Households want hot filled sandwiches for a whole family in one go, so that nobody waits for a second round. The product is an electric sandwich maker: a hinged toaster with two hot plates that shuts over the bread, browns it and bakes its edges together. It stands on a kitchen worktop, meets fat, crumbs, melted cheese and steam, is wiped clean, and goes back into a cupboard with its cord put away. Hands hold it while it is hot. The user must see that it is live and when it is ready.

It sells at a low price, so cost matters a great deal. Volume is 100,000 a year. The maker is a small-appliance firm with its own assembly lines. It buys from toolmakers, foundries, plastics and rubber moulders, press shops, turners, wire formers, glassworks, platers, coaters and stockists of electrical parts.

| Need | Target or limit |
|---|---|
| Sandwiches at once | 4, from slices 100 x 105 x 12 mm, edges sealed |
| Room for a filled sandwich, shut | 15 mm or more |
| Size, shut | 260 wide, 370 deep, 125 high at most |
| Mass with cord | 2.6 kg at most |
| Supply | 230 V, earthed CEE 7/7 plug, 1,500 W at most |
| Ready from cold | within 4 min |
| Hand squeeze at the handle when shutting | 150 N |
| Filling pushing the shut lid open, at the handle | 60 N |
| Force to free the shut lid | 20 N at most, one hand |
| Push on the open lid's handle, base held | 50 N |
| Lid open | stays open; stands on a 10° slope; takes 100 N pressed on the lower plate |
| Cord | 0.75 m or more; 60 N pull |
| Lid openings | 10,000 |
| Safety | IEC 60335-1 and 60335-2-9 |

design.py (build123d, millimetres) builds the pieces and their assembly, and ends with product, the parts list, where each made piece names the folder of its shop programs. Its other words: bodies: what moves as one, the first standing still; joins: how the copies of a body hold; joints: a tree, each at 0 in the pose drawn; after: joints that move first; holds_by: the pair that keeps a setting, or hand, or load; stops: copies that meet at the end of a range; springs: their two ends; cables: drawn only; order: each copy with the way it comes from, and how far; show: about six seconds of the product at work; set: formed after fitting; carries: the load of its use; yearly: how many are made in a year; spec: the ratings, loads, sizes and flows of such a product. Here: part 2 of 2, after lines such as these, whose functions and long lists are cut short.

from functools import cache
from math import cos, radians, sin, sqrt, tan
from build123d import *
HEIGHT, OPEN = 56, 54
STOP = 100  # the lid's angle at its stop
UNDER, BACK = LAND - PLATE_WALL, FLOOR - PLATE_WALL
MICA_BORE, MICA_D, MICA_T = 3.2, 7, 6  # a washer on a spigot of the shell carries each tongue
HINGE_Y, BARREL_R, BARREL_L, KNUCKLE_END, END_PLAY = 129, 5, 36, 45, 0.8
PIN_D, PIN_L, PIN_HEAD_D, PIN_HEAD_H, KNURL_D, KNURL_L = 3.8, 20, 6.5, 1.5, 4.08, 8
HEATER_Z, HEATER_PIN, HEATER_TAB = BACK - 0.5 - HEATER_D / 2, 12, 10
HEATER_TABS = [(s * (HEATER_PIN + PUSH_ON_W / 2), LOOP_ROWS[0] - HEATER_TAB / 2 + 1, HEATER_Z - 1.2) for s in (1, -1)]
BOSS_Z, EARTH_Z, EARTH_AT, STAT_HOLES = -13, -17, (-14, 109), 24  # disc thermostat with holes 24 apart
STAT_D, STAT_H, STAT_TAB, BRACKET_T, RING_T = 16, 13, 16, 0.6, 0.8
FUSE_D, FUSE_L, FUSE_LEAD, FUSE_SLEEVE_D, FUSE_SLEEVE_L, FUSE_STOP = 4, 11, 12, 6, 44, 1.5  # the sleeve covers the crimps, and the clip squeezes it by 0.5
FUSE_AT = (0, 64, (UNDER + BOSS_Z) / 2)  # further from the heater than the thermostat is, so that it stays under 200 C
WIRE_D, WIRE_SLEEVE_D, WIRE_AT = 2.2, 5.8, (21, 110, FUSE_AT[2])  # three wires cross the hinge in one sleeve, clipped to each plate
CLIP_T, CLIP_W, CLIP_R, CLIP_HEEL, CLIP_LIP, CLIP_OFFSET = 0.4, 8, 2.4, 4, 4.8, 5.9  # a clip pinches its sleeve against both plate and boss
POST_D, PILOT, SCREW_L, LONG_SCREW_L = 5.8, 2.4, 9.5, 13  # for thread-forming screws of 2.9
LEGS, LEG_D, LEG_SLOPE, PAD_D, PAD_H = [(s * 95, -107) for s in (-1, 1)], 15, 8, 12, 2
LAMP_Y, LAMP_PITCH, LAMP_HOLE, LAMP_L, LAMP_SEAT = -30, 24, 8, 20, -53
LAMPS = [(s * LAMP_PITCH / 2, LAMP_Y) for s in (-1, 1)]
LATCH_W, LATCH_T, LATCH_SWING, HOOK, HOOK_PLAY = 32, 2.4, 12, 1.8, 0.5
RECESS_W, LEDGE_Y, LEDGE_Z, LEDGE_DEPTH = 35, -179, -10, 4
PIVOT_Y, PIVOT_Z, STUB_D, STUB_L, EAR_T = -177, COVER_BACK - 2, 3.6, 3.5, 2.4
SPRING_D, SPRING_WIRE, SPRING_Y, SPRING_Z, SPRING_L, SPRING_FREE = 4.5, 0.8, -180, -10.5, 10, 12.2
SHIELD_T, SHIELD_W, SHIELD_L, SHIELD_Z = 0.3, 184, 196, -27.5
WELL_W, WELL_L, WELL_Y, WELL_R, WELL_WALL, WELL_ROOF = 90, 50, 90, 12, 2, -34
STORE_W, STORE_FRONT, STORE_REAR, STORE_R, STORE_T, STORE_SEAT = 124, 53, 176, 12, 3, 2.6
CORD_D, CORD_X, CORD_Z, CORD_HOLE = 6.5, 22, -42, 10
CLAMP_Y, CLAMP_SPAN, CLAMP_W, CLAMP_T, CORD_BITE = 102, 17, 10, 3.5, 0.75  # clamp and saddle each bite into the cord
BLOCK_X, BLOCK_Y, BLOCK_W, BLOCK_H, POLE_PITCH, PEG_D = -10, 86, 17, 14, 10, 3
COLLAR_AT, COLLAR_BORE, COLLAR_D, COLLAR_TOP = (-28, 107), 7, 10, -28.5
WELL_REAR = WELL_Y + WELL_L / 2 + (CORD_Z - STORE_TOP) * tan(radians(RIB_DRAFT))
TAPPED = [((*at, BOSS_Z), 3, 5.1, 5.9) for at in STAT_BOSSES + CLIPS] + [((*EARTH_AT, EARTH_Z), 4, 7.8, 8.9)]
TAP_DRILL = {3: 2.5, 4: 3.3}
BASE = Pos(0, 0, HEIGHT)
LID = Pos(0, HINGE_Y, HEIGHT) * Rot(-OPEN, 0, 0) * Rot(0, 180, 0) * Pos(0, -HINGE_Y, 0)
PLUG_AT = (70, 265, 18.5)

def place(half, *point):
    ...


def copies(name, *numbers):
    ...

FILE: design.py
def cable(colour, d, base=(), lid=(), cover="glass fibre"):
    """A wire through points of the base's frame and then of the lid's."""
    spots = [("base", Vector(place(BASE, *p))) for p in base] + [("lid", Vector(place(LID, *p))) for p in lid]
    ways = [(spots[min(k + 1, len(spots) - 1)][1] - at).normalized() if k == 0 else (at - spots[k - 1][1]).normalized() for k, (_, at) in enumerate(spots)]
    ways = [(a + b).normalized() for a, b in zip(ways, ways[1:] + ways[-1:])]
    return {"d": d, "finish": f"{colour} {cover}", "through": [[body, tuple(at), tuple(way)] for (body, at), way in zip(spots, ways)]}


def crossing(colour, k, base, lid):
    """One of the three wires in the sleeve (k = -1, 0, 1), from its way on the lower plate to its way on the upper."""
    inside = [(x + 1.1 * k, y + 1.1 * k, z + 1.9 * abs(k) - 1.3) for x, y, z in DUCT]
    return cable(colour, WIRE_D, [*base, *inside], [*inside[::-1], *lid[::-1]])

# Wiring: the live core feeds the whole toaster through the lower fuse. Each heater has a thermostat, the upper one a fuse of its own too.
# In the lid, the power lamp lies across the fused supply and the ready lamp across the thermostat. Each plate has its own earth wire and screw.
LIVE_TAB, NEUTRAL_TAB = [(x, y - HEATER_TAB / 2 + 0.5, z) for x, y, z in HEATER_TABS]
STAT_IN, STAT_OUT = [(0, s * (STAT_TAB - 0.5), UNDER - STAT_H + 1) for s in (1, -1)]
FUSE_IN, FUSE_OUT = [(0, FUSE_AT[1] + s * (FUSE_L / 2 + FUSE_LEAD - 0.5), FUSE_AT[2]) for s in (1, -1)]
RING = (EARTH_AT[0] + 11, EARTH_AT[1], EARTH_Z - 1.5)
TO_FUSE, TO_NEUTRAL, TO_RING = [(0, 92, FUSE_AT[2]), FUSE_IN], [(-6, 80, -19), (-12, 75, -19), NEUTRAL_TAB], [(RING[0] + 6, RING[1] - 2, -19), RING]
# The sleeve runs from its clip over the guard and up into the barrel in one even bend, and crosses on the hinge's axis
SLEEVE_BEND = [(19.4, -8, -10.8), (16.2, -3.2, -9.1), (11.6, -0.4, -5.8), (6.5, 0.1, -2.2), (2.2, 0, -0.4)]  # x, y from the axis, z
DUCT = [(WIRE_AT[0], WIRE_AT[1] + dy, WIRE_AT[2]) for dy in (-CLIP_W / 2 - 1, 0, CLIP_W / 2)] + [(x, HINGE_Y + dy, z) for x, dy, z in SLEEVE_BEND]
POLES = [[(BLOCK_X + s * (BLOCK_W / 2 + out), BLOCK_Y + k * POLE_PITCH, WELL_ROOF - BLOCK_H / 3) for out in (-0.5, 4)] for s in (1, -1) for k in (-1, 0, 1)]
RISERS = [[(COLLAR_AT[0] + dx, COLLAR_AT[1] + dy, z) for z in (WELL_ROOF - 3, COLLAR_TOP + 4)] for dx, dy in ((-1.5, -1), (1.5, -1), (0, 1.2))]
BEHIND = SHIELD_L / 2 + 8
LEADS = [[(x + s * 1.5, y, LAMP_SEAT + LAMP_L - 0.2), *[(x / 2 + s * 1.5, run, SHIELD_Z - 3) for run in (y + 8, y + 30, BEHIND - 30, BEHIND - 6)],
          (x / 2 + s * 1.5, BEHIND, SHIELD_Z + 4), (x / 2 + s * 1.5, BEHIND - 12, -20)] for x, y in LAMPS for s in (-1, 1)]
CORD_END = (CORD_X, CLAMP_Y - 7, CORD_Z)
# The cord is 0.85 m long; it is drawn shorter
CORD = [(CORD_X, y, CORD_Z) for y in (CLAMP_Y, WELL_REAR + 18, STORE_REAR - 13)] + [(x, y, CORD_D / 2 - HEIGHT) for x, y in ((30, 215), (60, 230), (130, 230), (150, 255))]

CABLES = [
    cable("white", CORD_D, [CORD_END, *CORD, (PLUG_AT[0] + 25, PLUG_AT[1], PLUG_AT[2] - HEIGHT), (*PLUG_AT[:2], PLUG_AT[2] - HEIGHT)], cover="rubber"),
    *[cable(colour, WIRE_D, [CORD_END, (CORD_X - 6, BLOCK_Y - 4 + 4 * k, CORD_Z + 2), *POLES[k][::-1]], cover="rubber") for k, colour in enumerate(("brown", "blue", "green"))],
    cable("brown", WIRE_D, [*POLES[3], (-29, 88, -39), *RISERS[0], (-20, 103, -14), (-6, 100, -12), *TO_FUSE]),
    cable("blue", WIRE_D, [*POLES[4], (-26, 94, -42), *RISERS[1], (-14, 102, -19), (-6, 94, -19), *TO_NEUTRAL]),
    cable("green", WIRE_D, [*POLES[5], (-28, 108, -41), *RISERS[2], (-8, 112, -24), *TO_RING]),
    *[cable("brown", WIRE_D, **{half: [FUSE_OUT, (0, 38, -11), (0, 28, STAT_IN[2]), STAT_IN]}) for half in ("base", "lid")],
    *[cable("red", WIRE_D, **{half: [STAT_OUT, (4, -27, -20), (12, -18, -20), (13, 20, -20), (LIVE_TAB[0], 70, LIVE_TAB[2]), LIVE_TAB]}) for half in ("base", "lid")],
    cable("black", WIRE_SLEEVE_D, DUCT, DUCT[::-1], cover="silicone on glass fibre"),
    crossing("brown", -1, [STAT_IN, (5, 30, -19), (7, 70, -16), (8, 96, -12)], [*TO_FUSE[::-1], (7, 99, -11)]),
    crossing("blue", 0, *2 * [[*TO_NEUTRAL[::-1], (7, 97, -15)]]),
    crossing("green", 1, *2 * [[*TO_RING[::-1], (10, 101, -16)]]),
    cable("red", 1.2, lid=[*LEADS[0], (-10, 40, -21), (-12, -18, -20), (-4, -27, -20), STAT_OUT]),
    cable("brown", 1.2, lid=[*LEADS[1], (-3, 40, -20), STAT_IN]),
    cable("brown", 1.2, lid=[LEADS[2][0], (0, LAMP_Y, SHIELD_Z - 3), LEADS[1][0]]),
    cable("blue", 1.2, lid=[*LEADS[3], *TO_NEUTRAL]),
]

SHELL = {"material": "PBT-GF30 V0", "finish": "white plastic"}
TAPPING = {"bought": f"TAPPING 2.9x{SCREW_L}", "finish": "blackened steel"}
TOOTHED = {"material": "spring steel", "finish": "zinc steel"}
UP, DOWN = (0, 0, 1), (0, 0, -1)
LID_FACE, LID_BACK, LID_REARWARD = [Vector(way).rotate(Axis.X, -OPEN) for way in (DOWN, UP, (0, 1, 0))]
ON_LID = ["Lid shell-1", "Power lamp-1", "Ready lamp-1", "Latch spring-1",
          *[f"{name}-2" for name in ("Cooking plate", "Handle cover", "Hinge pin", "Heat shield", "Heater", "Thermostat", "Thermal fuse", "Fuse sleeve", "Fuse clip", "Wire clip", "Earth ring", "Earth washer", "Earth screw")],
          *[copy for name in ("Mica washer", "Plate mount", "Mount screw", "Plate screw", "Clip washer", "Clip screw", "Thermostat washer", "Thermostat screw") for copy in copies(name, 3, 4)],
          *[copy for name in ("Cover screw", "Shield screw") for copy in copies(name, 5, 6, 7, 8)]]


def put(names, way, travel=30):
    return {"put": names, "from": way, "travel": travel}


def plate_steps(n, face, back):
    """A plate is pressed onto its heater and staked; then thermostat, fuse, earth ring and the clip for the wires are screwed on."""
    of = lambda *names: [f"{name}-{n}" for name in names]
    pairs = lambda *names: [copy for name in names for copy in copies(name, 2 * n - 1, 2 * n)]
    return [{"group": f"fuse {n}", "steps": [put(of("Thermal fuse"), face), put(of("Fuse sleeve"), LID_REARWARD if n == 2 else (0, 1, 0), 50)]},
            put(of("Heater"), face), put(of("Cooking plate"), face), put([f"@fuse {n}"], back), put(of("Thermostat", "Fuse clip", "Wire clip", "Earth ring"), back),
            put(of("Earth washer") + pairs("Thermostat washer", "Clip washer"), back), put(of("Earth screw") + pairs("Thermostat screw", "Clip screw"), back)]


def shell_steps(n, face):
    """A shell, lying open side up, takes its shield, its plate mounts and its mica washers."""
    pair, four = range(2 * n - 1, 2 * n + 1), range(4 * n - 3, 4 * n + 1)
    return [put([f"Heat shield-{n}", *copies("Plate mount", *pair), *copies("Mica washer", *pair)], face, 40), put(copies("Shield screw", *four) + copies("Mount screw", *pair), face, 40)]


product = {
    "name": "Four-pocket sandwich toaster",
    "yearly": 100000,
    "pieces": {
        "Base shell": {"folder": "base_shell", **SHELL},
        "Lid shell": {"folder": "lid_shell", **SHELL},
        "Cord store": {"folder": "cord_store", **SHELL},
        "Cooking plate": {"folder": "cooking_plate", "material": "aluminium A380", "finish": "#343436 paint", "set": True,  # the coat is PTFE, and the back stays bare
                          "threads": [{"male": False, "d": d, "pitch": d - TAP_DRILL[d], "from": at, "to": (*at[:2], at[2] + thread)} for at, d, thread, _ in TAPPED]},
        "Handle cover": {"folder": "handle_cover", "material": "bakelite", "finish": "black plastic"},
        "Plate mount": {"folder": "plate_mount", "material": "PPS-GF40", "finish": "black plastic"},
        "Hinge pin": {"folder": "hinge_pin", "material": "bolt steel 23MnB4", "finish": "nickel"},
        "Latch": {"folder": "latch", "material": "PA6-GF30", "finish": "white plastic"},
        "Latch spring": {"folder": "latch_spring", "material": "stainless steel 304", "finish": "stainless steel"},
        "Heat shield": {"folder": "heat_shield", "material": "galvanised steel DX51D", "finish": "zinc steel"},
        **{name + " clip": {"folder": "fuse_clip", "material": "stainless spring steel 301", "finish": "stainless steel"} for name in ("Fuse", "Wire")},
        "Cord clamp": {"folder": "cord_clamp", "material": "PA6-GF30 V0", "finish": "white plastic"},
        "Heater": {"bought": "tubular heater 230 V 650 W, 6.5 mm, with end seals and push-on tabs", "material": "stainless steel 304", "finish": "stainless steel", "grams": 105},
        "Thermostat": {"bought": "disc thermostat 200 C 250 V 10 A, self-resetting, spring bracket 5.8 behind the cap", "material": "ceramic", "finish": "#e8e4d8 paint", "grams": 6},  # its cap lies on heat-sink paste
        "Thermal fuse": {"bought": "thermal fuse 240 C 250 V 10 A, 4 x 11", "material": "brass C260", "finish": "silver", "grams": 1},
        "Fuse sleeve": {"bought": "glass-fibre silicone sleeve 250 C, tight on the fuse", "material": "silicone", "finish": "white rubber", "grams": 1},
        "Power lamp": {"bought": "neon indicator lamp 230 V 0.2 W, red, snap-in 8 x 20, with resistor", "material": "PC", "finish": "red plastic", "grams": 2},
        "Ready lamp": {"bought": "neon indicator lamp 230 V 0.2 W, green, snap-in 8 x 20, with resistor", "material": "PC", "finish": "green plastic", "grams": 2},
        "Terminal block": {"bought": "terminal block, 3 poles at 10 mm, 250 V 16 A", "material": "PA6 V0", "finish": "white plastic", "grams": 8},
        "Earth ring": {"bought": "crimp ring terminal M4", "material": "brass C260", "finish": "tin", "grams": 1},
        "Earth washer": {"bought": "toothed lock washer DIN 6797 A, M4", **TOOTHED, "grams": 0.1},
        **{name + " washer": {"bought": "toothed lock washer DIN 6797 A, M3", **TOOTHED, "grams": 0.05} for name in ("Thermostat", "Clip")},
        "Mica washer": {"bought": f"mica washer {MICA_BORE} x {MICA_D} x {MICA_T}", "material": "mica", "finish": "#b8b0a0 paint", "grams": 0.4},
        "Cord grommet": {"bought": "cord grommet with bend guard, for a 10 mm hole", "material": "rubber EPDM", "finish": "white rubber", "grams": 1},
        "Plug": {"bought": "mains plug CEE 7/7 250 V 16 A, on 3 x 0.75 mm2 cord", "material": "PVC", "finish": "white plastic", "grams": 45},
        "Foot pad": {"bought": f"FOOT {PAD_D}x{PAD_H}", "finish": "#dcdad0 rubber"},
        **{name + " screw": TAPPING for name in ("Cover", "Shield", "Mount", "Store")},
        **{name + " screw": {**TAPPING, "bought": f"TAPPING 2.9x{LONG_SCREW_L}"} for name in ("Plate", "Clamp")},
        **{name + " screw": {"bought": "ISO7045 M3x5"} for name in ("Thermostat", "Clip")},
        "Earth screw": {"bought": "ISO7045 M4x8"},
    },
    "bodies": {"base": ["Base shell-1"], "lid": ON_LID, "latch": ["Latch-1"]},
    "joins": [*[[f"Cooking plate-{n}", f"Heater-{n}", "stake"] for n in (1, 2)], *[[lamp, "Lid shell-1", "snap"] for lamp in ("Power lamp-1", "Ready lamp-1")],
              *[[f"Hinge pin-{n}", f"Cooking plate-{n}", "press"] for n in (1, 2)],
              *[[f"Foot pad-{n}", "Base shell-1" if n < 3 else "Cord store-1", "glue"] for n in (1, 2, 3, 4)]],

    "joints": [
        # The latch is lifted only to free the shut lid; on the way down its lead-in swings it aside
        {"name": "lid", "type": "hinge", "on": "base", "moves": "lid", "at": (0, HINGE_Y, HEIGHT), "axis": (-1, 0, 0), "range": (-OPEN, STOP - OPEN), "after": {"latch": LATCH_SWING}, "holds_by": "posed"},
        {"name": "latch", "type": "hinge", "on": "lid", "moves": "latch", "at": place(LID, 0, PIVOT_Y, PIVOT_Z), "axis": (-1, 0, 0), "range": (0, LATCH_SWING)},
    ],
    "stops": [
        {"joint": "lid", "at": -OPEN, "between": ["Cooking plate-2", "Cooking plate-1"]},
        {"joint": "lid", "at": STOP - OPEN, "between": ["Cooking plate-2", "Cooking plate-1"]},
        {"joint": "latch", "at": 0, "between": ["Latch-1", "Handle cover-2"]},
        {"joint": "latch", "at": LATCH_SWING, "between": ["Latch-1", "Lid shell-1"]},
    ],
    "springs": [{"copy": "Latch spring-1", "from": ["latch", place(LID, 0, SPRING_Y, SPRING_Z)], "to": ["lid", place(LID, 0, SPRING_Y + SPRING_L, SPRING_Z)]}],
    "cables": CABLES,
    "order": [
        put(["Base shell-1"], UP), put(copies("Foot pad", 1, 2), DOWN), *shell_steps(1, UP),
        {"group": "lower plate", "steps": plate_steps(1, UP, DOWN)},
        {"group": "upper plate", "steps": plate_steps(2, LID_FACE, LID_BACK)},
        {"group": "latch", "steps": [put(["Latch-1"], LID_FACE), put(["Latch spring-1"], LID_REARWARD)]},
        {"group": "lid", "steps": [
            put(["Lid shell-1"], LID_FACE), put(["Power lamp-1", "Ready lamp-1"], LID_BACK), *shell_steps(2, LID_FACE), put(["@latch"], LID_FACE), put(["@upper plate"], LID_FACE, 40),
            {"put": ["Handle cover-2"], "path": [8 * LID_FACE, 4 * LID_REARWARD, 30 * LID_FACE]}, put(copies("Cover screw", 5, 6, 7, 8) + copies("Plate screw", 3, 4), LID_FACE)]},
        # The sleeved wires are laid in the barrels as the plates are meshed, and the lower clip is then tightened on them
        {"group": "hinged", "steps": [
            put(["@lower plate"], UP), put(["@lid"], UP, 60),
            *[{"put": [f"Hinge pin-{n}"], "path": [(s * (PIN_L + 1), 0, 0), Vector(0, -300, 0).rotate(Axis.X, -OPEN / 2)]} for n, s in ((1, -1), (2, 1))]]},
        # The three supply leads go down through the collar; the lid stands at its stop while the screws are driven
        put(["@hinged"], UP, 60), put(["Handle cover-1"], UP), put(copies("Cover screw", 1, 2, 3, 4), UP), put(copies("Plate screw", 1, 2), UP),
        # Last the cord is connected, from below
        put(["Terminal block-1", "Cord grommet-1"], DOWN), put(["Plug-1"], UP), put(["Cord clamp-1"], DOWN), put(copies("Clamp screw", 1, 2), DOWN),
        put(["Cord store-1"], DOWN), put(copies("Store screw", 1, 2) + copies("Foot pad", 3, 4), DOWN),
    ],
    "show": [{"move": {"latch": LATCH_SWING}, "seconds": 0.3}, {"move": {"lid": -OPEN}, "seconds": 1.2}, {"move": {"latch": 0}, "seconds": 0.3}, {"light": True, "seconds": 1.5},
             {"move": {"latch": LATCH_SWING}, "seconds": 0.3}, {"move": {"lid": STOP - OPEN}, "seconds": 1.6}, {"move": {"lid": 0, "latch": 0}, "seconds": 0.8}],
    "carries": [{"on": ["Cooking plate-1"], "newtons": 100}],
    "spec": {"volts": 230, "watts": 1300, "grams": 2290, "hot": {"Heater-1": 330, "Heater-2": 330, "Cooking plate-1": 200, "Cooking plate-2": 200},
             "loads": [{"on": "Latch-1", "newtons": 60, "way": LID_FACE, "at": place(LID, 0, LEDGE_Y + HOOK / 2, -LEDGE_Z)}]},
}
